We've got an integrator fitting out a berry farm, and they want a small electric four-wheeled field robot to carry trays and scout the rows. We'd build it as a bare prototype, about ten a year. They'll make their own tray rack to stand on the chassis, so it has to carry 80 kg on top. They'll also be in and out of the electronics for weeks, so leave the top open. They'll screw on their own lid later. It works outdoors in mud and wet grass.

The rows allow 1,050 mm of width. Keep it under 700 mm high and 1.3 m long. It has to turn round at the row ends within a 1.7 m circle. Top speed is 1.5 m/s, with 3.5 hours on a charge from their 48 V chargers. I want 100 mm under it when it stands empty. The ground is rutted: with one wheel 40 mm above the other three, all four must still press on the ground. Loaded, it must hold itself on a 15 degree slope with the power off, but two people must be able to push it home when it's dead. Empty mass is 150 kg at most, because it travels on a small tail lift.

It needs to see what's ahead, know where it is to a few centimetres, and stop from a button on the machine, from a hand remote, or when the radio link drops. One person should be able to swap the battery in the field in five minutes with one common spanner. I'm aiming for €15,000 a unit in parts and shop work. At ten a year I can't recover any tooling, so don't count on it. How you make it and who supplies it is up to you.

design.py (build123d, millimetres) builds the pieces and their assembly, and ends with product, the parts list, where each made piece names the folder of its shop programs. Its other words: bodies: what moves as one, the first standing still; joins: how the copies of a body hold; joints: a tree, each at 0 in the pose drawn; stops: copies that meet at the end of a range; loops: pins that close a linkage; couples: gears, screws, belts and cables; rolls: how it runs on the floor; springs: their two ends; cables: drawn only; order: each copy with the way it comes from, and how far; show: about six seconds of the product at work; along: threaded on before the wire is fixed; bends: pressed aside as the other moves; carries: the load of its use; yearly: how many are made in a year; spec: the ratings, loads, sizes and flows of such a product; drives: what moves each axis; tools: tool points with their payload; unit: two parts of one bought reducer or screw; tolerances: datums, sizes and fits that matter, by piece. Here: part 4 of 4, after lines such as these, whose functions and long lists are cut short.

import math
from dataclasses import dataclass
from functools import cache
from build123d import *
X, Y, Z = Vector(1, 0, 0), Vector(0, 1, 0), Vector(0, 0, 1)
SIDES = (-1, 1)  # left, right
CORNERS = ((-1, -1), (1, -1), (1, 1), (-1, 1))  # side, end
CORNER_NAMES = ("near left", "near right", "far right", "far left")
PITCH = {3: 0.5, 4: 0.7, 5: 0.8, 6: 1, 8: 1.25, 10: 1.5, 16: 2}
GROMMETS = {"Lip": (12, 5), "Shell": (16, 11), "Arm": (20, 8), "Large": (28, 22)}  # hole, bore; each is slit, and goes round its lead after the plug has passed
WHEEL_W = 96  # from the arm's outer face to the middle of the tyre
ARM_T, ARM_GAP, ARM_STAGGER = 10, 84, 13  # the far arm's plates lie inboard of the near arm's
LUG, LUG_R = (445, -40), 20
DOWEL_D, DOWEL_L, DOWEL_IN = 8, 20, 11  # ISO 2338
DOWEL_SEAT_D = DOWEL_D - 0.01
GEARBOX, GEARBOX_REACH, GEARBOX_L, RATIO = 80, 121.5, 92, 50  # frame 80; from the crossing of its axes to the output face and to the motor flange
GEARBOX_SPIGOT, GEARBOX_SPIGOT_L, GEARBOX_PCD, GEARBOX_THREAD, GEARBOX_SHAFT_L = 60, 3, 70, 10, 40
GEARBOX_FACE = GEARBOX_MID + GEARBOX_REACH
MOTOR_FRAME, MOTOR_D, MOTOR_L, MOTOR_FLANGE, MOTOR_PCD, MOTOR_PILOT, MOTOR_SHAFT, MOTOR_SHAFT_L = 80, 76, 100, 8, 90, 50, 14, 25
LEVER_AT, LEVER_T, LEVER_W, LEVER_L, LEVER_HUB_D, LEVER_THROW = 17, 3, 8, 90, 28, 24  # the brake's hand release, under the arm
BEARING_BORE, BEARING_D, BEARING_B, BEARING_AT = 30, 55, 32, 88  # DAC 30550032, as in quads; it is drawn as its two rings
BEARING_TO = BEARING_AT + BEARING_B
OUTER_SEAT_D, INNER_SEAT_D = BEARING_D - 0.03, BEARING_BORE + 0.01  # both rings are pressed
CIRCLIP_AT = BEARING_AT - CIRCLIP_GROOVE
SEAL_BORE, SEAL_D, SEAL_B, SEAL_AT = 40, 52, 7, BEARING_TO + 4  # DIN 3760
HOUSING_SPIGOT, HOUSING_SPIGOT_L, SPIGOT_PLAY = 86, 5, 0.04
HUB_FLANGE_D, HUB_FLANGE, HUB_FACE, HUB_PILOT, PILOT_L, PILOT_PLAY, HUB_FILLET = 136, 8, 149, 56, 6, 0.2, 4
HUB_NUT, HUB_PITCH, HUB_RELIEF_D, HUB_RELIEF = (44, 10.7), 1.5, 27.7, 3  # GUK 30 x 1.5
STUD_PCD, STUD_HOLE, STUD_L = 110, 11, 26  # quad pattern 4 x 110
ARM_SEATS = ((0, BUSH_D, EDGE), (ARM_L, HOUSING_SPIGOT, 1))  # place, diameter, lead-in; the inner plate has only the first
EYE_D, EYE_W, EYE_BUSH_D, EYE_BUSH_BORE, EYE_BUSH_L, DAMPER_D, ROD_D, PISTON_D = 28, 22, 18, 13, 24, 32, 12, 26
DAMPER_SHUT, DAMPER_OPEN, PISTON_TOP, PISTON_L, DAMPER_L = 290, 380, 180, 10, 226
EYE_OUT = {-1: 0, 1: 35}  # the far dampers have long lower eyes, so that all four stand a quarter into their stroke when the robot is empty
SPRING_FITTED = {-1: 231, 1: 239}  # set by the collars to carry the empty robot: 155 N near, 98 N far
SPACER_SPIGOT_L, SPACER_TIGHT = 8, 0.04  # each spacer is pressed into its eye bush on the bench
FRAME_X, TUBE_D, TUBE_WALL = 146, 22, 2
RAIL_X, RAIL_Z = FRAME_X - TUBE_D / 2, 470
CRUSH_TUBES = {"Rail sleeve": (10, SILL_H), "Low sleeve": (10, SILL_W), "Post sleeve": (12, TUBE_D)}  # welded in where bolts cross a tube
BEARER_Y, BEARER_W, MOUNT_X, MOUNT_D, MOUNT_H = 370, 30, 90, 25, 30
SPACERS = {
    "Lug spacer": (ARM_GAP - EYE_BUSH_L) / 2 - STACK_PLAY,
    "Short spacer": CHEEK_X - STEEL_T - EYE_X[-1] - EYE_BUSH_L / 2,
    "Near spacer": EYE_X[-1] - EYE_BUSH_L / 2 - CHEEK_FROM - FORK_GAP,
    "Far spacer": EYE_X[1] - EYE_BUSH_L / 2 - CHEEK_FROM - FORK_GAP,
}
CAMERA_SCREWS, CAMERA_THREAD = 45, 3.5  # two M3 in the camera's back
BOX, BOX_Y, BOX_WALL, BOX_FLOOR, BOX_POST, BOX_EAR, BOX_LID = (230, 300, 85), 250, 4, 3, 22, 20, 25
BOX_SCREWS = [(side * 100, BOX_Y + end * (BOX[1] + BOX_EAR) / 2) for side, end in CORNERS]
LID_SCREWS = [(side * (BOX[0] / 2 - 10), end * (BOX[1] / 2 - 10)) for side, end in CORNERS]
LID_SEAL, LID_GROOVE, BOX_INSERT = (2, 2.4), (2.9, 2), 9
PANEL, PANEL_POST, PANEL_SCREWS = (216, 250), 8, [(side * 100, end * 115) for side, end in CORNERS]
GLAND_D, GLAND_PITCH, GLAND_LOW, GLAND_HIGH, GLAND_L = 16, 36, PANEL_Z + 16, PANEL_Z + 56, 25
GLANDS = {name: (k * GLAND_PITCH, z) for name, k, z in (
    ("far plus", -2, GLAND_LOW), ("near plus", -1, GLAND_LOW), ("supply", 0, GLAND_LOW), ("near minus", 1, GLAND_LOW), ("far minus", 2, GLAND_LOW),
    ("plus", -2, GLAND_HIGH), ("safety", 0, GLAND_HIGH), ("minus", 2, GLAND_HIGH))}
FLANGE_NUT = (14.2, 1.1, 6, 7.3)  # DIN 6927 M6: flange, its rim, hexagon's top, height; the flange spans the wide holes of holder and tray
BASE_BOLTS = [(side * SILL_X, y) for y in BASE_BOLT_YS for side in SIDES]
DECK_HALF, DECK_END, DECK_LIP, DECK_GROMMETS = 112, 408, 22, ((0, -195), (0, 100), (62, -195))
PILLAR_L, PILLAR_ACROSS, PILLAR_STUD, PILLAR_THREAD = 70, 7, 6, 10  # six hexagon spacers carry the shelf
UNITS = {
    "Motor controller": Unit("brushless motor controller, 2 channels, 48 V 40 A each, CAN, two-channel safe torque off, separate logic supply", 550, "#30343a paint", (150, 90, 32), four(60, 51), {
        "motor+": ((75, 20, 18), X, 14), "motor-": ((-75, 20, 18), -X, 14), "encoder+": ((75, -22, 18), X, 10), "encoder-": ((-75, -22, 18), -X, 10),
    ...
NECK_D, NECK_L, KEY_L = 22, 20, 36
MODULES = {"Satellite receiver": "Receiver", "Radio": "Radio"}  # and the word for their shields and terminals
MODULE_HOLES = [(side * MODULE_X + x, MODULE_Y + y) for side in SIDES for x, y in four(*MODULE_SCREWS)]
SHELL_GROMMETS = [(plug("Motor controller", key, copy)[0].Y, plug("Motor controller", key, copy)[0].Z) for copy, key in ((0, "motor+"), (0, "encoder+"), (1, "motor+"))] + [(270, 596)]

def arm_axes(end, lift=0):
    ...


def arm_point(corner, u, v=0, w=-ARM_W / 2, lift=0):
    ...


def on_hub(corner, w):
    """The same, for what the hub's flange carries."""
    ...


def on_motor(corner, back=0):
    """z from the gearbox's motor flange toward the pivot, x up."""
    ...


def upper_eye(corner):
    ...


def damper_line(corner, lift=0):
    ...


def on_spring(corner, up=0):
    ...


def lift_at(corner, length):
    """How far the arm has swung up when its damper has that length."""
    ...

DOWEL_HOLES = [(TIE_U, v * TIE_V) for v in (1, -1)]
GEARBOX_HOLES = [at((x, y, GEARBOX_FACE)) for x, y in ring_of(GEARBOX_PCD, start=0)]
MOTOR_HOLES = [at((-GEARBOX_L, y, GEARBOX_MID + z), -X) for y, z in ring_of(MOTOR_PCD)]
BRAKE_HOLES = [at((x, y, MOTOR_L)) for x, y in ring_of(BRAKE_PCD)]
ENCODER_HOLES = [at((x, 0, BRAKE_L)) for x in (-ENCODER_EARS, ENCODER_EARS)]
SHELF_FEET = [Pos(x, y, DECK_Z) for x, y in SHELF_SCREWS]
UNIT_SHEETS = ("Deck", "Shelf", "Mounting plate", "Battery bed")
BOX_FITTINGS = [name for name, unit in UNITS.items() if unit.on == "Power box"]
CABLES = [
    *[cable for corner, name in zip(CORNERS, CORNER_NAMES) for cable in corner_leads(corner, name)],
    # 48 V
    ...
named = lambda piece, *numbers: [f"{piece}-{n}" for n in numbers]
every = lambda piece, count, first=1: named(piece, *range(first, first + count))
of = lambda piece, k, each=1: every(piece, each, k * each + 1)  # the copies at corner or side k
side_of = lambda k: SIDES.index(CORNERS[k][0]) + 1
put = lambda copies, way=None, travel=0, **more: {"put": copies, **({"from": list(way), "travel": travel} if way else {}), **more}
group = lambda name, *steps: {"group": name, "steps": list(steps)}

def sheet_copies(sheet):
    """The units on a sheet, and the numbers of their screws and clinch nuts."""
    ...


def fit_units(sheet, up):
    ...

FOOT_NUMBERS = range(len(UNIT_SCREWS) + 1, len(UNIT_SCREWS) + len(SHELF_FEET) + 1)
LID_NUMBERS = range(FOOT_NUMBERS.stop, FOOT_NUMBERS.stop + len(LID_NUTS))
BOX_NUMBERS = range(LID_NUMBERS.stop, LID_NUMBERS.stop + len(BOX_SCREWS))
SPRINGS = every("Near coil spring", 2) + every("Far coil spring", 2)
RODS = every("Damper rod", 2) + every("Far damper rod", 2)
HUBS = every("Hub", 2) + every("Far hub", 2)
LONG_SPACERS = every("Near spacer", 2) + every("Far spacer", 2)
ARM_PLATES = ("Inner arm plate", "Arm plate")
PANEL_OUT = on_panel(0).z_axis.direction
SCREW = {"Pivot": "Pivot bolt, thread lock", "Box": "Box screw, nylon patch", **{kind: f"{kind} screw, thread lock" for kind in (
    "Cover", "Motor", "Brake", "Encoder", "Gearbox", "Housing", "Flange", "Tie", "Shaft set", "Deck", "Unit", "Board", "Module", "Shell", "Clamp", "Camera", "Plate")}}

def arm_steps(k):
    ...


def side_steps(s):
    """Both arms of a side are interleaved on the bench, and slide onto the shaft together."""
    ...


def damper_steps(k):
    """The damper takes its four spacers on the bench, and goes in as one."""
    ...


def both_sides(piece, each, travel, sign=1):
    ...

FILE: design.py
def at_corners(piece, each, travel, sign=1, corners=range(4)):
    return [put(of(piece, k, each), X * CORNERS[k][0] * sign, travel) for k in corners]


ORDER = [
    # Each weldment is tacked in a jig, welded and coated before anything is pressed in or bolted on.
    # The chassis stands on trestles until the wheels go on, and the leads are laid as their units go in
    put(["Bottom rail-1"]), put(every("Cross member", 2), X, 50), put(["Bottom rail-2"], X, 50),
    put(every("Rake", 4), Z, 50), put(every("Post", 4), Z, 50), put(every("Top rail", 2), Z, 50),
    put(every("Rail sleeve", len(BASE_BOLTS)), Z, 60), *both_sides("Low sleeve", 2, 40), *at_corners("Post sleeve", 2, 40),
    *both_sides("Pivot plate", 1, 40), *both_sides("Pivot boss", 1, 50), put(every("Bearer", 2), -Z, 40), put(every("Shell tab", 4), Z, 60), put(every("Stop lug", 2), -Z, 30),
    put(every("Rail plug", 2), -Y, 30), put(every("Rail plug", 2, 3), Y, 30), put(every("Deck mount", 4), Z, 40), put(["Base plate-1"], -Z, 40),
    group("bed", put(["Battery bed-1"]), fit_units("Battery bed", Y)[0], put(["Battery pad-1"], -Y, 30)),
    {"put": ["@bed"], "path": [[0, 0, 3], [0, -62, 0], [320, 0, 0]]}, *fit_units("Battery bed", Y)[1:],
    group("holder", put(["Battery holder-1"]), put(every("Felt pad", 2), -Z, 30)), {"put": ["@holder"], "path": [[0, 0, 3], [320, 0, 0]]},
    group("switchgear", put(["Mounting plate-1"]), *fit_units("Mounting plate", Z)),
    group("power box", put(["Power tray-1"]), put(named("Clinch nut M4", *BOX_NUMBERS), -Z, 30), put(["Power box-1"], Z, 30), put(every(SCREW["Box"], len(BOX_SCREWS)), Z, 110),
          put(every("Cable gland", len(GLANDS)) + ["Box vent-1"], -Y, 30), put(every("Gland nut", len(GLANDS) + 1), Y, 30),
          put(["@switchgear"], Z, 110), put(every("Mounting plate screw", 4), Z, 110),
          *[{"put": [f"{name}-1"], "path": [[0, -2 - (KEY_L if name == "Isolator" else NECK_L), 0], [0, 0, 110]]} for name in BOX_FITTINGS], put(every("Fitting nut", len(BOX_FITTINGS)), Y, 50)),
    {"put": ["@power box"], "path": [[0, 4, 7], [320, 0, 0]]}, put(every("Base bolt", len(BASE_BOLTS)), -Z, 70),
    *[{"put": named("Base nut", *range(s + 1, len(BASE_BOLTS) + 1, 2)), "path": [[0, 0, 16], [SIDES[s] * 120, 0, 0]]} for s in (0, 1)],
    group("lid", put(["Power cover-1"]), put(["Lid seal-1"], -Z, 20)), {"put": ["@lid"], "path": [[0, 0, 20], [0, 450, 0]]}, put(every("Lid screw", 4), Z, 50),
    put(["Pivot shaft-1"], X, 500), put(every(SCREW["Shaft set"], 2), Z, 30),
    *[step for k in range(4) for step in arm_steps(k)], *side_steps(0), *side_steps(1),
    *[step for k in range(4) for step in damper_steps(k)],
    group("end frame", put(["Low plate-1"]), put(["Low rib-1"], Y, 100), *both_sides("Strut", 1, 40), *both_sides("Outer cheek plate", 1, 40), put(["Left cheek-1", "Right cheek-1"], -Y, 60),
          group("bar", put(["Crossbar-1"]), *both_sides("Inner cheek plate", 1, 140)), put(["@bar"], Y, 200)),
    put(["@end frame"], -Y, 220), *both_sides("Low plate bolt", 2, 60), put(every("Low plate shim", 4), Z, 40), *both_sides("Low plate nut", 2, 30, -1),
    group("far frame", put(["Far tube-1"]), *both_sides("Inner far plate", 1, 130), put(["Far bar-1"], X, 450), *both_sides("Outer far plate", 1, 30)), put(["@far frame"], Y, 220),
    *at_corners("Post bolt", 2, 55, -1), *[put(of("Post shim", k, 2), -Y * CORNERS[k][1], 30) for k in range(4)], *at_corners("Post nut", 2, 22),
    put(every("Eye shim", 4), Z, 40), *both_sides("Near eye bolt", 1, 160), *[put(of("Far eye bolt", n), -X * CORNERS[2 + n][0], 140) for n in (0, 1)],
    *[put(of("Eye nut", k), X * side * end, 30) for k, (side, end) in enumerate(CORNERS)],
    group("shelf", put(["Shelf-1"]), put(every("Standoff", 4) + every("Module standoff", len(MODULE_HOLES)), -Z, 30), *fit_units("Shelf", Z),
          put(["Interface board-1"], Z, 40), put(every(SCREW["Board"], 4), Z, 30),
          *[put([f"{name}-1", f"{word} shield-1", f"{word} terminals-1"], Z, 40) for name, word in MODULES.items()], put(every(SCREW["Module"], len(MODULE_HOLES)), Z, 30)),
    group("deck", put(["Deck-1"]), put(named("Clinch nut M4", *FOOT_NUMBERS), -Z, 30), put(every("Large grommet", len(DECK_GROMMETS)), Z, 20), *fit_units("Deck", Z),
          put(every("Shelf pillar", len(SHELF_FEET)), Z, 30), put(["@shelf"], Z, 100), put(named(SCREW["Unit"], *FOOT_NUMBERS), Z, 100)),
    put(["@deck"], Z, 100), put(every(SCREW["Deck"], 4), Z, 60),
    group("shell", put(["Shell-1"]), put(named("Clinch nut M4", *LID_NUMBERS), -Z, 30), *at_corners("Clinch nut M6", 1, 30, -1), put(named("Clinch nut M6", 5, 6), Y, 30),
          put(["Head bar-1"], -Y, 20), put(named("Shell washer", 5, 6), -Y, 20), put(named(SCREW["Shell"], 5, 6), -Y, 30),
          put(["Antenna dome-1", "Stop switch-1", "Stop button-1", "Start button-1"], PANEL_OUT, 70), put(every("Panel nut", 3), -PANEL_OUT, 60)),
    put(["@shell"], Z, 200), *at_corners("Shell washer", 1, 20), *at_corners(SCREW["Shell"], 1, 20),
    put(every("Shell shim", 4), Z, 40), *both_sides("Shell grommet", len(SHELL_GROMMETS), 20),
    put(["Lamp-1"], -Y, 40), put(["Lamp washer-1"], Y, 20), put(["Lamp nut-1"], Y, 20),
    group("camera", put(["Camera bracket-1"]), put(["Camera plate-1"], Y, 30), put(every(SCREW["Plate"], 2), Y, 30),
          put(["Depth camera-1", "Camera window-1"], -Y, 40), put(every(SCREW["Camera"], 2), Y, 30)),
    {"put": ["@camera"], "path": [[0, 14, 0], [0, 0, -70], [0, -100, 0]]}, put(["Clamp cap-1"], -Y, 50), put(every(SCREW["Clamp"], 4), -Y, 40),
    *[put(of("Rim", k) + of("Tyre", k), X * CORNERS[k][0], 220) for k in range(4)], *at_corners("Wheel nut", 4, 50),
    put(["Battery-1"], -Y, 600), {"put": ["Battery stop-1"], "path": [[0, 0, 45], [0, -220, 0]]}, put(every("Stop bolt", 2), Z, 40),
]

WELDS = [
    # MAG fillets; TIG at the tubes' mitres and at the sleeves, whose welds are dressed flush. No bead is drawn.
    # The low rib is stitch-welded, 25 in every 75 on alternate sides, so that the plate stays flat
    *[(f"Cross member-{n}", f"Bottom rail-{s}") for n in (1, 2) for s in (1, 2)],
    *[pair for k in range(4) for pair in ((f"Rake-{k + 1}", f"Bottom rail-{side_of(k)}"), (f"Post-{k + 1}", f"Rake-{k + 1}"), (f"Top rail-{side_of(k)}", f"Post-{k + 1}"),
                                          (f"Shell tab-{k + 1}", f"Top rail-{side_of(k)}"))],
    *[(f"{a}-{s}", f"{b}-{s}") for s in (1, 2) for a, b in (("Pivot plate", "Bottom rail"), ("Pivot plate", "Top rail"), ("Pivot boss", "Pivot plate"), ("Strut", "Outer cheek plate"))],
    *[(f"Bearer-{n}", f"Top rail-{s}") for n in (1, 2) for s in (1, 2)], *[(f"Stop lug-{s}", f"Bottom rail-{s}") for s in (1, 2)],
    *[pair for s, cheek in ((1, "Left cheek-1"), (2, "Right cheek-1")) for pair in (
        (f"Strut-{s}", "Low plate-1"), (cheek, f"Strut-{s}"), (cheek, f"Outer cheek plate-{s}"), (cheek, f"Inner cheek plate-{s}"), ("Crossbar-1", f"Inner cheek plate-{s}"), ("Crossbar-1", f"Outer cheek plate-{s}"))],
    *[(f"Rail sleeve-{n + 1}", f"Bottom rail-{n % 2 + 1}") for n in range(len(BASE_BOLTS))],
    *[(sleeve, f"Bottom rail-{s + 1}") for s in (0, 1) for sleeve in of("Low sleeve", s, 2)], *[(sleeve, f"Post-{k + 1}") for k in range(4) for sleeve in of("Post sleeve", k, 2)],
    ("Low rib-1", "Low plate-1"), *[(bar, plate) for bar in ("Far bar-1", "Far tube-1") for plate in every("Inner far plate", 2) + every("Outer far plate", 2)],
]
PRESSED = [
    *[(bush, f"{plate}-{k + 1}") for k in range(4) for bush, plate in zip(of("Pivot bush", k, 2), ARM_PLATES)],
    *[(pin, f"Arm tie-{n + 1}") for n in range(8) for pin in of("Tie dowel", n, 2)],
    *[(copy, f"Eye bush-{2 * k + n}") for k in range(4) for n, copies in ((1, of("Lug spacer", k, 2)), (2, [f"Short spacer-{k + 1}", LONG_SPACERS[k]])) for copy in copies],
    # Drawn as they sit: the plugs' ribs fold over, the studs' knurls bite 0.3 into the hub, and the seals' rubber rims are 0.2 over the bore
    *[(f"Rail plug-{k + 1}", f"Bottom rail-{side_of(k)}") for k in range(4)],
    *[(stud, HUBS[k]) for k in range(4) for stud in of("Wheel stud", k, 4) + of("Hub cap", k)],
    *[(f"Lip seal-{n}", f"Bearing housing-{n}") for n in range(1, 5)], *[(f"Chafe sleeve-{n}", f"Far spacer-{n}") for n in (1, 2)],
    # Nut and circlip hold the wheel bearing as well.
    *zip(every("Bearing inner ring", 4), HUBS), *zip(every("Bearing outer ring", 4), every("Bearing housing", 4)),
    # These are clinched, not held by interference: the press makes the sheet flow into their undercut shanks
    *[(f"Clinch nut M4-{n}", f"{sheet}-1") for sheet in UNIT_SHEETS for n in sheet_copies(sheet)[1]],
    *[(f"Clinch nut M4-{n}", "Deck-1") for n in FOOT_NUMBERS], *[(f"Clinch nut M4-{n}", "Shell-1") for n in LID_NUMBERS], *[(f"Clinch nut M4-{n}", "Power tray-1") for n in BOX_NUMBERS],
    *[(nut, "Shell-1") for nut in every("Clinch nut M6", 6)], *[(standoff, "Shelf-1") for standoff in every("Standoff", 4) + every("Module standoff", len(MODULE_HOLES))],
]

ARM_PIECES = {"Arm plate": 1, "Inner arm plate": 1, "Arm tie": 2, "Tie dowel": 4, SCREW["Tie"]: 6, "Pivot bush": 2, "Bush O-ring": 2, "Arm cover": 1, "Lower arm cover": 1, SCREW["Cover"]: 12,
              "Arm grommet": 1, "Lip grommet": 2, "Motor plug": 1, "Gearbox case": 1, "Motor stator": 1, SCREW["Motor"]: 4, "Brake magnet": 1, SCREW["Brake"]: 4,
              "Encoder case": 1, SCREW["Encoder"]: 2, SCREW["Gearbox"]: 4, "Bearing housing": 1, SCREW["Housing"]: 2, SCREW["Flange"]: 2, "Housing O-ring": 1,
              "Bearing outer ring": 1, "Circlip": 1, "Lip seal": 1, "Lug spacer": 2, "Lug bolt": 1, "Lug nut": 1}
WHEEL_PIECES = {"Gearbox output": 1, "Bearing inner ring": 1, "Hub nut": 1, "Hub cap": 1, "Wheel stud": 4, "Rim": 1, "Tyre": 1, "Wheel nut": 4}
ROTOR_PIECES = {"Motor rotor": 1, "Gearbox input": 1, "Brake disc": 1, "Encoder disc": 1}


def corner_bodies(k):
    # The coil spring is listed with the rod, whose seat it stands on; its other end bears on the collar
    name, copies = CORNER_NAMES[k], lambda pieces: [copy for piece, each in pieces.items() for copy in of(piece, k, each)]
    return {f"{name} arm": copies(ARM_PIECES) + of("Eye bush", k, 2)[:1], f"{name} wheel": copies(WHEEL_PIECES) + [HUBS[k]], f"{name} rotor": copies(ROTOR_PIECES),
            f"{name} damper": copies({"Damper body": 1, "Spring collar": 1}), f"{name} damper rod": [RODS[k], SPRINGS[k]] + copies({"Bump rubber": 1, "Rebound rubber": 1}),
            f"{name} brake lever": of("Brake lever", k)}


def swing_range(corner):
    return [round(lift_at(corner, length + EYE_OUT[corner[1]]), 2) for length in (DAMPER_OPEN, DAMPER_SHUT)]


def stroke_range(corner):
    return [round(damper_line(corner).length - length - EYE_OUT[corner[1]], 2) for length in (DAMPER_OPEN, DAMPER_SHUT)]


def corner_joints(corner, name):
    end, line = corner[1], damper_line(corner)
    droop, bump = swing_range(corner)
    leans = [end * damper_line(corner, droop + (bump - droop) * k / 20).get_signed_angle(line, -X) for k in range(21)]  # a far damper leans most at mid-stroke
    return [
        {"name": f"{name} swing", "type": "hinge", "on": "frame", "moves": f"{name} arm", "at": list(arm_point(corner, 0)), "axis": [end, 0, 0], "range": swing_range(corner),
         "holds_by": "load"},  # the arm rests where its coil spring balances the wheel's load
        {"name": f"{name} wheel", "type": "hinge", "on": f"{name} arm", "moves": f"{name} wheel", "at": list(on_hub(corner, WHEEL_W).position), "axis": [1, 0, 0]},
        {"name": f"{name} rotor", "type": "hinge", "on": f"{name} arm", "moves": f"{name} rotor", "at": list(on_motor(corner).position), "axis": list(arm_axes(end)[0])},
        {"name": f"{name} damper", "type": "hinge", "on": "frame", "moves": f"{name} damper", "at": list(upper_eye(corner)), "axis": [end, 0, 0], "range": [round(min(leans), 2), round(max(leans), 2)]},
        {"name": f"{name} stroke", "type": "slide", "on": f"{name} damper", "moves": f"{name} damper rod", "at": list(arm_point(corner, *LUG)), "axis": list(line.normalized()), "range": stroke_range(corner)},
        {"name": f"{name} brake release", "type": "hinge", "on": f"{name} arm", "moves": f"{name} brake lever", "at": list(on_motor(corner, MOTOR_L + LEVER_AT).position),
         "axis": list(-arm_axes(end)[0]), "range": [0, LEVER_THROW], "holds_by": [f"Brake {part}-{CORNERS.index(corner) + 1}" for part in ("lever", "magnet")]},
    ]


FRAME_GREY, DARK_GREY, WHITE, CREAM, ZINC = "#7f8d92 paint", "#565c61 paint", "#ebe8de paint", "#e8dfcc paint", "zinc steel"
STEEL, SHEET_ALU, BAR_ALU = "mild steel S235", "aluminium 5052-H32", "aluminium 6061-T6"
MADE = {  # material, finish
    **{name: (STEEL, FRAME_GREY) for name in ("Bottom rail", "Cross member", "Rake", "Post", "Top rail", "Pivot plate", "Bearer", "Shell tab", "Stop lug", "Left cheek", "Right cheek",
                                              "Inner cheek plate", "Outer cheek plate", "Crossbar", "Strut", "Low plate", "Low rib", "Battery stop")},
    **{name: (STEEL, DARK_GREY) for name in ("Inner far plate", "Outer far plate", "Far bar")}, "Far tube": ("structural steel S355", DARK_GREY),
    "Head bar": (STEEL, "#4d535a paint"), "Pivot boss": ("structural steel S355", FRAME_GREY), "Base plate": (SHEET_ALU, "#7d2f29 paint"),
    **{name: (SHEET_ALU, WHITE) for name in ("Shell", "Shelf")},
    **{name: (SHEET_ALU, "aluminium") for name in ("Power tray", "Mounting plate", "Battery bed", "Battery holder")}, "Deck": (SHEET_ALU, "#2e3135 paint"),
    "Arm cover": (SHEET_ALU, CREAM), "Lower arm cover": (SHEET_ALU, CREAM),
    **{name: (BAR_ALU, "aluminium") for name in ("Bearing housing", "Arm tie", "Pivot cap")}, **{name: ("steel C45", ZINC) for name in SPACERS},
    **{name: (BAR_ALU, CREAM) for name in (*ARM_PLATES, "Camera bracket", "Clamp cap", "Camera plate")},
    "Pivot shaft": ("stainless steel 420", "steel"), "Pivot sleeve": ("brass C360", "brass"), "Pivot bush": ("phosphor bronze", "bronze"),
    **{name: ("alloy steel 42CrMo4", ZINC) for name in ("Hub", "Far hub")}, "Felt pad": ("felt", "black felt"),
    **{name: (STEEL, FRAME_GREY) for name in CRUSH_TUBES}, "Battery pad": ("foam", "black foam"), "Interface board": ("FR4", "green"),
}
STANDARD = {
    "Base bolt": "ISO7380 M6x55", "Post bolt": "ISO4017 M8x40", "Post nut": "ISO7040 M8", "Low plate bolt": "ISO7380 M6x40", "Low plate nut": "ISO7040 M6",
    SCREW["Shaft set"]: "ISO4026 M8x10", SCREW["Pivot"]: "ISO4017 M16x35", SCREW["Cover"]: "ISO7380 M4x10", SCREW["Motor"]: "ISO4762 M5x16", SCREW["Brake"]: "ISO4762 M4x30",
    SCREW["Encoder"]: "ISO7380 M3x6", SCREW["Gearbox"]: "ISO4762 M6x70", SCREW["Housing"]: "ISO4762 M8x35", SCREW["Flange"]: "ISO4762 M8x20", SCREW["Tie"]: "ISO4762 M8x25",
    "Tie dowel": "ISO2338 8x20", "Housing O-ring": "ORING 80x2", "Bush O-ring": "ORING 42x3.5", "Shim O-ring": "ORING 42x3.5", "Wheel nut": "ISO7040 M10", "Mounting plate screw": "ISO7380 M4x10",
    "Lug bolt": "ISO4017 M10x120", "Lug nut": "ISO7040 M10", "Near eye bolt": "ISO4017 M10x140", "Far eye bolt": "ISO4017 M10x120", "Eye nut": "ISO7040 M10",
    SCREW["Deck"]: "ISO7380 M6x10", SCREW["Unit"]: "ISO7380 M4x10", "Clinch nut M4": "CLINCH M4", "Clinch nut M6": "CLINCH M6",
    "Standoff": "STANDOFF M3x8", SCREW["Board"]: "ISO7380 M3x6", "Module standoff": "STANDOFF M3x16", SCREW["Module"]: "ISO7380 M3x6", "Shell washer": "ISO7089 M6", SCREW["Shell"]: "ISO7380 M6x12",
    "Lamp washer": "ISO7089 M12", SCREW["Clamp"]: "ISO4762 M4x20", SCREW["Camera"]: "ISO4762 M3x8", SCREW["Plate"]: "ISO4762 M3x10", SCREW["Box"]: "ISO7380 M4x10",
}


def thread(d, start, stop, male=False, pitch=None, place=Location()):
    return {"male": male, "d": d, "pitch": pitch or PITCH[d], "from": list((place * Pos(0, 0, start)).position), "to": list((place * Pos(0, 0, stop)).position)}


def bought(name, finish, grams, material=None, **more):
    return {"bought": name, "finish": finish, "grams": grams, **({"material": material} if material else {}), **more}


WHEEL = "quad wheel, tubeless tyre 19x7-8 on a steel rim 8x5.5, 4x110"
REDUCER = "right-angle planetary gearbox 50:1, frame 80, 110 Nm rated, 176 Nm peak, shaft DIN 5480 W20x1.25x14, IP65"
MOTOR = "brushless motor 48 V 750 W 3000 rpm 2.4 Nm with Hall sensors, 80 mm frame, IP65"
BRAKE = "spring-applied brake 2 Nm, 12 V 10 W, IP65, with latching hand release and its switch, M8 plug"
ENCODER = "incremental encoder 1024 lines, 5 V, IP67, M8 plug"
WHEEL_BEARING = "sealed double-row angular contact wheel bearing DAC30550032, 30x55x32"
DAMPER = "coil-over damper 380 mm, 415 with its long eye, stroke 90 mm, with bump and rebound rubbers and a progressive coil spring 3.4 to 7.3 N/mm, free length 268 mm"
STOP = "emergency stop button 22 mm, 40 mm head, 2 NC contacts 6 A"
DEPTH_CAMERA = "stereo depth camera, USB 5 V"
PANEL_THREAD = [thread(22, 0, -16, True, 1)]
BOUGHT = {
    "Tyre": bought(WHEEL, "#2b2b2c rubber", 3300, "rubber NR"), "Rim": bought(WHEEL, "#6b6660 paint", 2300, "steel"),
    "Gearbox case": bought(REDUCER, "#26282b paint", 3000, "steel", threads=[thread(6, 0, -GEARBOX_THREAD, place=p) for p in GEARBOX_HOLES] + [thread(5, 0, -12, place=p) for p in MOTOR_HOLES]),
    "Gearbox input": bought(REDUCER, "steel", 300, "steel"), "Gearbox output": bought(REDUCER, "steel", 1100, "steel"),
    "Motor stator": bought(MOTOR, "black paint", 1550, "aluminium", threads=[thread(4, 0, -10, place=p) for p in BRAKE_HOLES]), "Motor rotor": bought(MOTOR, "steel", 650, "steel"),
    "Brake magnet": bought(BRAKE, ZINC, 420, "steel", threads=[thread(3, 0, -6, place=p) for p in ENCODER_HOLES]), "Brake disc": bought(BRAKE, "steel", 40, "steel"),
    "Brake lever": bought(BRAKE, ZINC, 25, "steel"),
    "Bearing inner ring": bought(WHEEL_BEARING, "steel", 120, "steel"), "Bearing outer ring": bought(WHEEL_BEARING, "steel", 150, "steel"),
    "Encoder case": bought(ENCODER, "black plastic", 20), "Encoder disc": bought(ENCODER, "aluminium", 5),
    "Motor plug": bought("sealed motor connector, 3 poles 40 A and 7 signal poles, on an adhesive base", "black plastic", 15),
    "Damper body": bought(DAMPER, "black paint", 420, "steel"), "Spring collar": bought(DAMPER, "aluminium", 45, "aluminium"),
    **{name: bought(DAMPER, "blackened steel", 280, "steel") for name in ("Damper rod", "Far damper rod")},
    "Bump rubber": bought(DAMPER, "black rubber", 15, "rubber NR"), "Rebound rubber": bought(DAMPER, "black rubber", 2, "rubber NBR"),
    **{f"{end} coil spring": bought(DAMPER, "black paint", 365, "spring steel") for end in ("Near", "Far")}, "Eye bush": bought(DAMPER, ZINC, 22, "steel"),
    "Circlip": bought("DIN 472 circlip 55x2", "blackened steel", 9, "spring steel", flexible=True), "Lip seal": bought("DIN 3760 shaft seal 40x52x7 NBR", "black rubber", 10, "rubber NBR"),
    "Pivot shim": bought("DIN 988 support ring 30x42x2.5, stainless", "steel", 13, "stainless steel 304"),
    "Hub nut": bought("self-locking shaft nut GUK M30x1.5", ZINC, 50, "steel", threads=[thread(BEARING_BORE, 0, HUB_NUT[1], pitch=HUB_PITCH)]),
    "Hub cap": bought("ribbed plug for a 22 mm bore", "black plastic", 3, "LDPE"), "Chafe sleeve": bought("rubber sleeve, bore 17.5, 26 long", "#d8322a rubber", 4, "rubber EPDM"),
    "Grease nipple": bought("DIN 71412 A grease nipple M6", ZINC, 3, "steel", threads=[thread(6, 0, -5.5, True)]),
    **{f"{name} shim": bought(f"slotted shim for M{d}, stainless, 1 thick", "steel", 1, "stainless steel 304") for name, d in (("Post", 8), ("Low plate", 6), ("Shell", 6))},
    "Base nut": bought("DIN 6927 self-locking hexagon flange nut M6, class 8", ZINC, 4, "steel", threads=[thread(6, 0, FLANGE_NUT[3])]),
    "Stop bolt": bought("hexagon bolt M6x10 to ISO 4017, class 8.8, locked by a nylon patch to DIN 267-28", ZINC, 5, "steel", threads=[thread(6, 0, -10, True)]),
    "Eye shim": bought("shim washer 10x20x1, stainless", "steel", 2, "stainless steel 304"),
    "Wheel stud": bought("knurled wheel stud M10x26", ZINC, 24, "steel", threads=[thread(10, STUD_L, HUB_FLANGE, True)]),
    **{f"{kind} grommet": bought(f"slit rubber grommet for a {hole} mm hole, bore {bore}", "black rubber", 2, "rubber EPDM") for kind, (hole, bore) in GROMMETS.items()},
    "Power box": bought("enclosure 300x230x110, IP66, flanged base with brass inserts", "#c9cbc8 plastic", 720, "PC V0",
                        threads=[thread(4, z, z - BOX_INSERT, place=Pos(*xy)) for z, places in ((BOX_FLOOR + PANEL_POST, PANEL_SCREWS), (BOX[2], LID_SCREWS)) for xy in places]),
    "Power cover": bought("lid of the enclosure 300x230x110", "#c9cbc8 plastic", 380, "PC V0"), "Lid seal": bought("soft silicone gasket of the enclosure 300x230", "grey rubber", 6, "silicone"),
    "Lid screw": bought("knurled thumb screw M4x32, stainless", "steel", 10, "stainless steel 304", threads=[thread(4, 0, -BOX_LID - 7, True)]),
    **{name: bought(what, "black plastic", 7, "PA6", threads=[thread(GLAND_D, 0, -10, True, 1.5)])
       for name, what in (("Cable gland", "cable gland M16x1.5 with face seal, IP68, clamps 5 to 10 mm"), ("Box vent", "membrane vent M16x1.5 with face seal, IP68"))},
    "Gland nut": bought("gland lock nut M16x1.5", "black plastic", 2, "PA6", threads=[thread(GLAND_D, 0, 5, pitch=1.5)]),
    "Rail plug": bought("ribbed end plug for tube 40x25", "black plastic", 5, "LDPE"),
    "Shelf pillar": bought("hexagon spacer M4x70, stud and socket", ZINC, 22, "steel", threads=[thread(4, 0, -PILLAR_STUD, True), thread(4, PILLAR_L, PILLAR_L - PILLAR_THREAD)]),
    "Deck mount": bought("anti-vibration mount 25x30, M6 stud and socket", "black rubber", 25, threads=[thread(6, 0, -8, True), thread(6, MOUNT_H, MOUNT_H - 11)]),
    "Battery": bought("LiFePO4 battery 48 V 40 Ah with protection (BMS 100 A) and thermistor, IP65, recessed grip, blind-mate socket", "#e6e4e6 plastic", 21000),
    **{name: bought(unit.bought, unit.finish, unit.grams, "FR4" if name in MODULES else None, **({"threads": PANEL_THREAD} if name in BOX_FITTINGS else {})) for name, unit in UNITS.items()},
    **{f"{word} {part}": bought(UNITS[name].bought, *look) for name, word in MODULES.items() for part, *look in (("shield", "steel", 2, "nickel silver"), ("terminals", "white plastic", 5))},
    "Antenna dome": bought("GNSS antenna, 96 mm dome, stud mount", "#2c2c2e plastic", 190, threads=PANEL_THREAD),
    "Stop switch": bought(STOP, "black plastic", 35, threads=PANEL_THREAD), "Stop button": bought(STOP, "#ee3a26 plastic", 10),
    "Start button": bought("push button 22 mm, 1 NO contact 6 A", "#303234 plastic", 35, threads=PANEL_THREAD),
    **{name: bought("panel nut M22x1", "black plastic", 3, threads=[thread(22, 0, 5, pitch=1)]) for name in ("Panel nut", "Fitting nut")},
    "Lamp nut": bought("panel nut M12x1", "black plastic", 2, threads=[thread(12, 0, 6, pitch=1)]),
    "Lamp": bought("LED marker lamp 12 V 1 W, M12", "white plastic", 10, threads=[thread(12, 0, -18, True, 1)]),
    "Depth camera": bought(DEPTH_CAMERA, "aluminium", 66, threads=[thread(3, 0, CAMERA_THREAD, place=Pos(side * CAMERA_SCREWS / 2, 0)) for side in SIDES]),
    "Camera window": bought(DEPTH_CAMERA, "black plastic", 6),
}
PAYLOAD = 80
RUBBERS = ("Rebound rubber", "Bump rubber")
EACH = list(zip(range(4), CORNERS, CORNER_NAMES))
wheels = lambda left, right: {f"{name} wheel": left if corner[0] < 0 else right for _, corner, name in EACH}
swings = lambda *lifts: {f"{name} swing": lift for name, lift in zip(CORNER_NAMES, lifts)}

product = {
    "name": "Four-wheeled agricultural robot",
    "yearly": 10,
    "pieces": {
        **{name: {"folder": name.lower().replace(" ", "_"), "material": material, "finish": finish} for name, (material, finish) in MADE.items()},
        **{name: {"bought": size, **({} if size.startswith(("ORING", "ISO2338")) else {"finish": ZINC})} for name, size in STANDARD.items()},
        **BOUGHT,
    },
    "bodies": {"frame": ["Bottom rail-1"], **{body: copies for k in range(4) for body, copies in corner_bodies(k).items()}},
    "joins": [*[[*pair, "weld"] for pair in WELDS], *[[*pair, "press"] for pair in PRESSED],
              ["Battery pad-1", "Battery bed-1", "glue"], *[[pad, "Battery holder-1", "glue"] for pad in every("Felt pad", 2)],
              *[[f"Motor plug-{n}", f"Arm cover-{n}", "glue"] for n in range(1, 5)],  # all are self-adhesive
              *[[f"{word} shield-1", f"{name}-1", "solder"] for name, word in MODULES.items()],  # by the boards' maker
              ["Camera bracket-1", "Crossbar-1", "clamp"], ["Clamp cap-1", "Crossbar-1", "clamp"]],
    "joints": [joint for _, corner, name in EACH for joint in corner_joints(corner, name)],
    "stops": [{"joint": f"{name} {joint}", "at": end, "between": of(rubber, k) + of("Damper body", k)} for k, corner, name in EACH
              for joint, ends in (("swing", swing_range(corner)), ("stroke", stroke_range(corner))) for end, rubber in zip(ends, RUBBERS)]
    + [{"joint": f"{name} brake release", "at": end, "between": of("Brake lever", k) + of("Brake magnet", k)} for k, _, name in EACH for end in (0, LEVER_THROW)],
    "bends": [of(rubber, k) + of("Damper body", k) for k in range(4) for rubber in RUBBERS],
    "loops": [{"between": [f"{name} damper rod", f"{name} arm"], "at": list(arm_point(corner, *LUG)), "axis": [1, 0, 0]} for _, corner, name in EACH],
    "springs": [{"copy": SPRINGS[k], "from": [f"{name} damper rod", list(on_spring(corner).position)],
                 "to": [f"{name} damper", list(on_spring(corner, SPRING_FITTED[corner[1]]).position)]} for k, corner, name in EACH],
    "couples": [{"follows": f"{name} rotor", "drive": f"{name} wheel", "ratio": RATIO * corner[0], "between": of("Gearbox input", k) + of("Gearbox output", k), "unit": True} for k, corner, name in EACH],
    "drives": [{"joint": f"{name} wheel", "by": of("Motor stator", k) + of("Motor rotor", k), "rated": 108, "peak": 175, "speed": 360, "brake": True} for k, _, name in EACH],
    "rolls": {"along": [0, -1, 0], "wheels": [[f"{name} wheel", f"Tyre-{k + 1}"] for k, _, name in EACH]},
    "tools": [{"on": f"Top rail-{s + 1}", "at": [SIDES[s] * RAIL_X, 0, RAIL_Z + TUBE_D / 2], "payload_kg": PAYLOAD / 2} for s in (0, 1)],  # a rack, which this prototype lacks, would stand on both rails
    "carries": [{"on": every("Top rail", 2), "newtons": 10 * PAYLOAD}],

    # Rails
    #   48 V, battery 40 Ah, 100 A at most: blind-mate plug, main fuse 80 A (slow), isolator, contactor, busbars; 10 mm2.
    #     Busbars to each motor controller, 10 mm2; each draws 45 A at most. The near controller drives the near motors, the far one the far motors:
    #     three red wires of 4 mm2 to the plug on the arm, 20 A rated and 32 A at peak. The Hall sensors and the brake lever's switch return in the
    #     green lead, the encoder in the black or blue one. The switch's own lead, 2 x 0.25 mm2, joins the motor's at its outlet and takes two
    #     of the plug's seven signal poles. It closes the channel's enable input, so a thrown lever or a broken core bars the drive.
    #     The brake chopper, on the busbars by 6 mm2, takes the braking energy when the contactor opens or the battery refuses charge;
    #     the controllers then report the high voltage, and the board sets the brakes.
    #   48 V, charging socket 20 A: charge fuse 25 A, main fuse; it returns by the minus busbar; 6 mm2.
    #   48 V, control fuse 6 A, on a link of 6 mm2 from the isolator: both converters, and the precharge relay with its 100 ohm resistor; 1.5 mm2.
    #   12 V, converter 15 A, by 2.5 mm2 to the fuse block: computer 2.5 A (fuse 5 A, 1 mm2), interface board 4 A (fuse 7.5 A, 1 mm2),
    #     safety relay, precharge relay and the controllers' logic 1 A (fuse 3 A, 0.5 mm2).
    #     The board switches the four brakes (0.85 A each, leads through the flanks' upper grommets), the contactor's coil (0.25 A) and the lamp (0.1 A).
    #   5 V, converter 3 A, 0.5 mm2: satellite receiver and radio. Camera and inertial sensor are fed by the computer's USB.
    # Stop circuit: the stop button's two contacts and the radio's contact (remote button, lost link) hold the safety relay. A stop opens its four contacts:
    #   1 and 2, the two torque-off inputs of both controllers (grey leads, with the logic supply); 1 also feeds the precharge relay;
    #   3, the contactor's coil, whose lead runs from the board by way of the relay; 4, the board's rail for brakes and lamp, by two single leads.
    #   Nothing then joins the battery to the drives. The mirror contacts of contactor and precharge relay lie in the feedback loop, so the
    #   start button resets the relay only if both have opened; the board closes the contactor after 2 s of precharge.
    # CAN: computer, interface board, far controller, near controller; the first and the last end the bus. Coax: dome to receiver.
    "cables": CABLES,
    "order": ORDER,
    "show": [
        {"move": {"roll": 900}, "seconds": 1.6},
        {"move": {"roll": 1150, **swings(6, 0, 0, 6)}, "seconds": 0.7},
        {"move": {"roll": 1400, **swings(0, 6, 6, 0)}, "seconds": 0.7},
        {"move": {"roll": 1650, **swings(0, 0, 0, 0)}, "seconds": 0.7},
        {"move": wheels(-180, 180), "seconds": 1.1},
        {"move": {"roll": 0, **wheels(0, 0)}, "seconds": 1.8},
    ],
    "tolerances": {
        "Bearing housing": {"general": "ISO 2768-mK", "datums": [[40, 40, 0], [(HOUSING_SPIGOT - SPIGOT_PLAY) / 2, 0, -2]], "features": [
            {"at": [(HOUSING_SPIGOT - SPIGOT_PLAY) / 2, 0, -2], "size": "h7"}, {"at": [GEARBOX_SPIGOT / 2, 0, GEARBOX_FACE + 2], "size": "H7", "position": 0.03},
            {"at": [OUTER_SEAT_D / 2, 0, BEARING_AT + BEARING_B / 2], "size": [-0.03, 0], "position": 0.03, "ra": 1.6},  # 55 R7, tight in aluminium when warm
            {"at": [BEARING_D / 2 + 1, 0, CIRCLIP_AT], "place": 0.05}, {"at": [BEARING_D / 2 - 2, 0, BEARING_TO], "place": 0.05}, {"at": [SEAL_D / 2, 0, SEAL_AT + 3], "size": "H8"}]},
        **{name: {"general": "ISO 2768-mK", "features": [{"at": [0, INNER_SEAT_D / 2, BEARING_AT + BEARING_B / 2], "size": [-0.008, 0.005], "ra": 0.8},  # 30 k6
                                                         {"at": [0, SEAL_BORE / 2, SEAL_AT + 2], "size": "h9", "ra": 0.4}]} for name in ("Hub", "Far hub")},
        **{name: {"general": "ISO 2768-mK", "features": [*[{"at": [u + d / 2, 0, ARM_T / 2], "size": "H7"} for u, d, _ in ARM_SEATS[:n + 1]],
                                                         *[{"at": [u + DOWEL_D / 2, v, ARM_T / 2], "size": "H7", "position": 0.04} for u, v in DOWEL_HOLES]]} for n, name in enumerate(ARM_PLATES)},
        "Arm tie": {"general": "ISO 2768-fH", "features": [{"at": [DOWEL_SEAT_D / 2, 0, 0], "size": [-0.009, 0.006]}]},  # 8 N7, tight on the dowels
        **{name: {"general": "ISO 2768-fH", "features": [{"at": [(EYE_BUSH_BORE + SPACER_TIGHT) / 2, 0, -SPACER_SPIGOT_L / 2], "size": "h7"}]} for name in SPACERS},
    },
    "spec": {"grams": 140000, "volts": 48, "watts": 400, "run_hours": 3.5, "use": "vehicle, outdoor"},
}
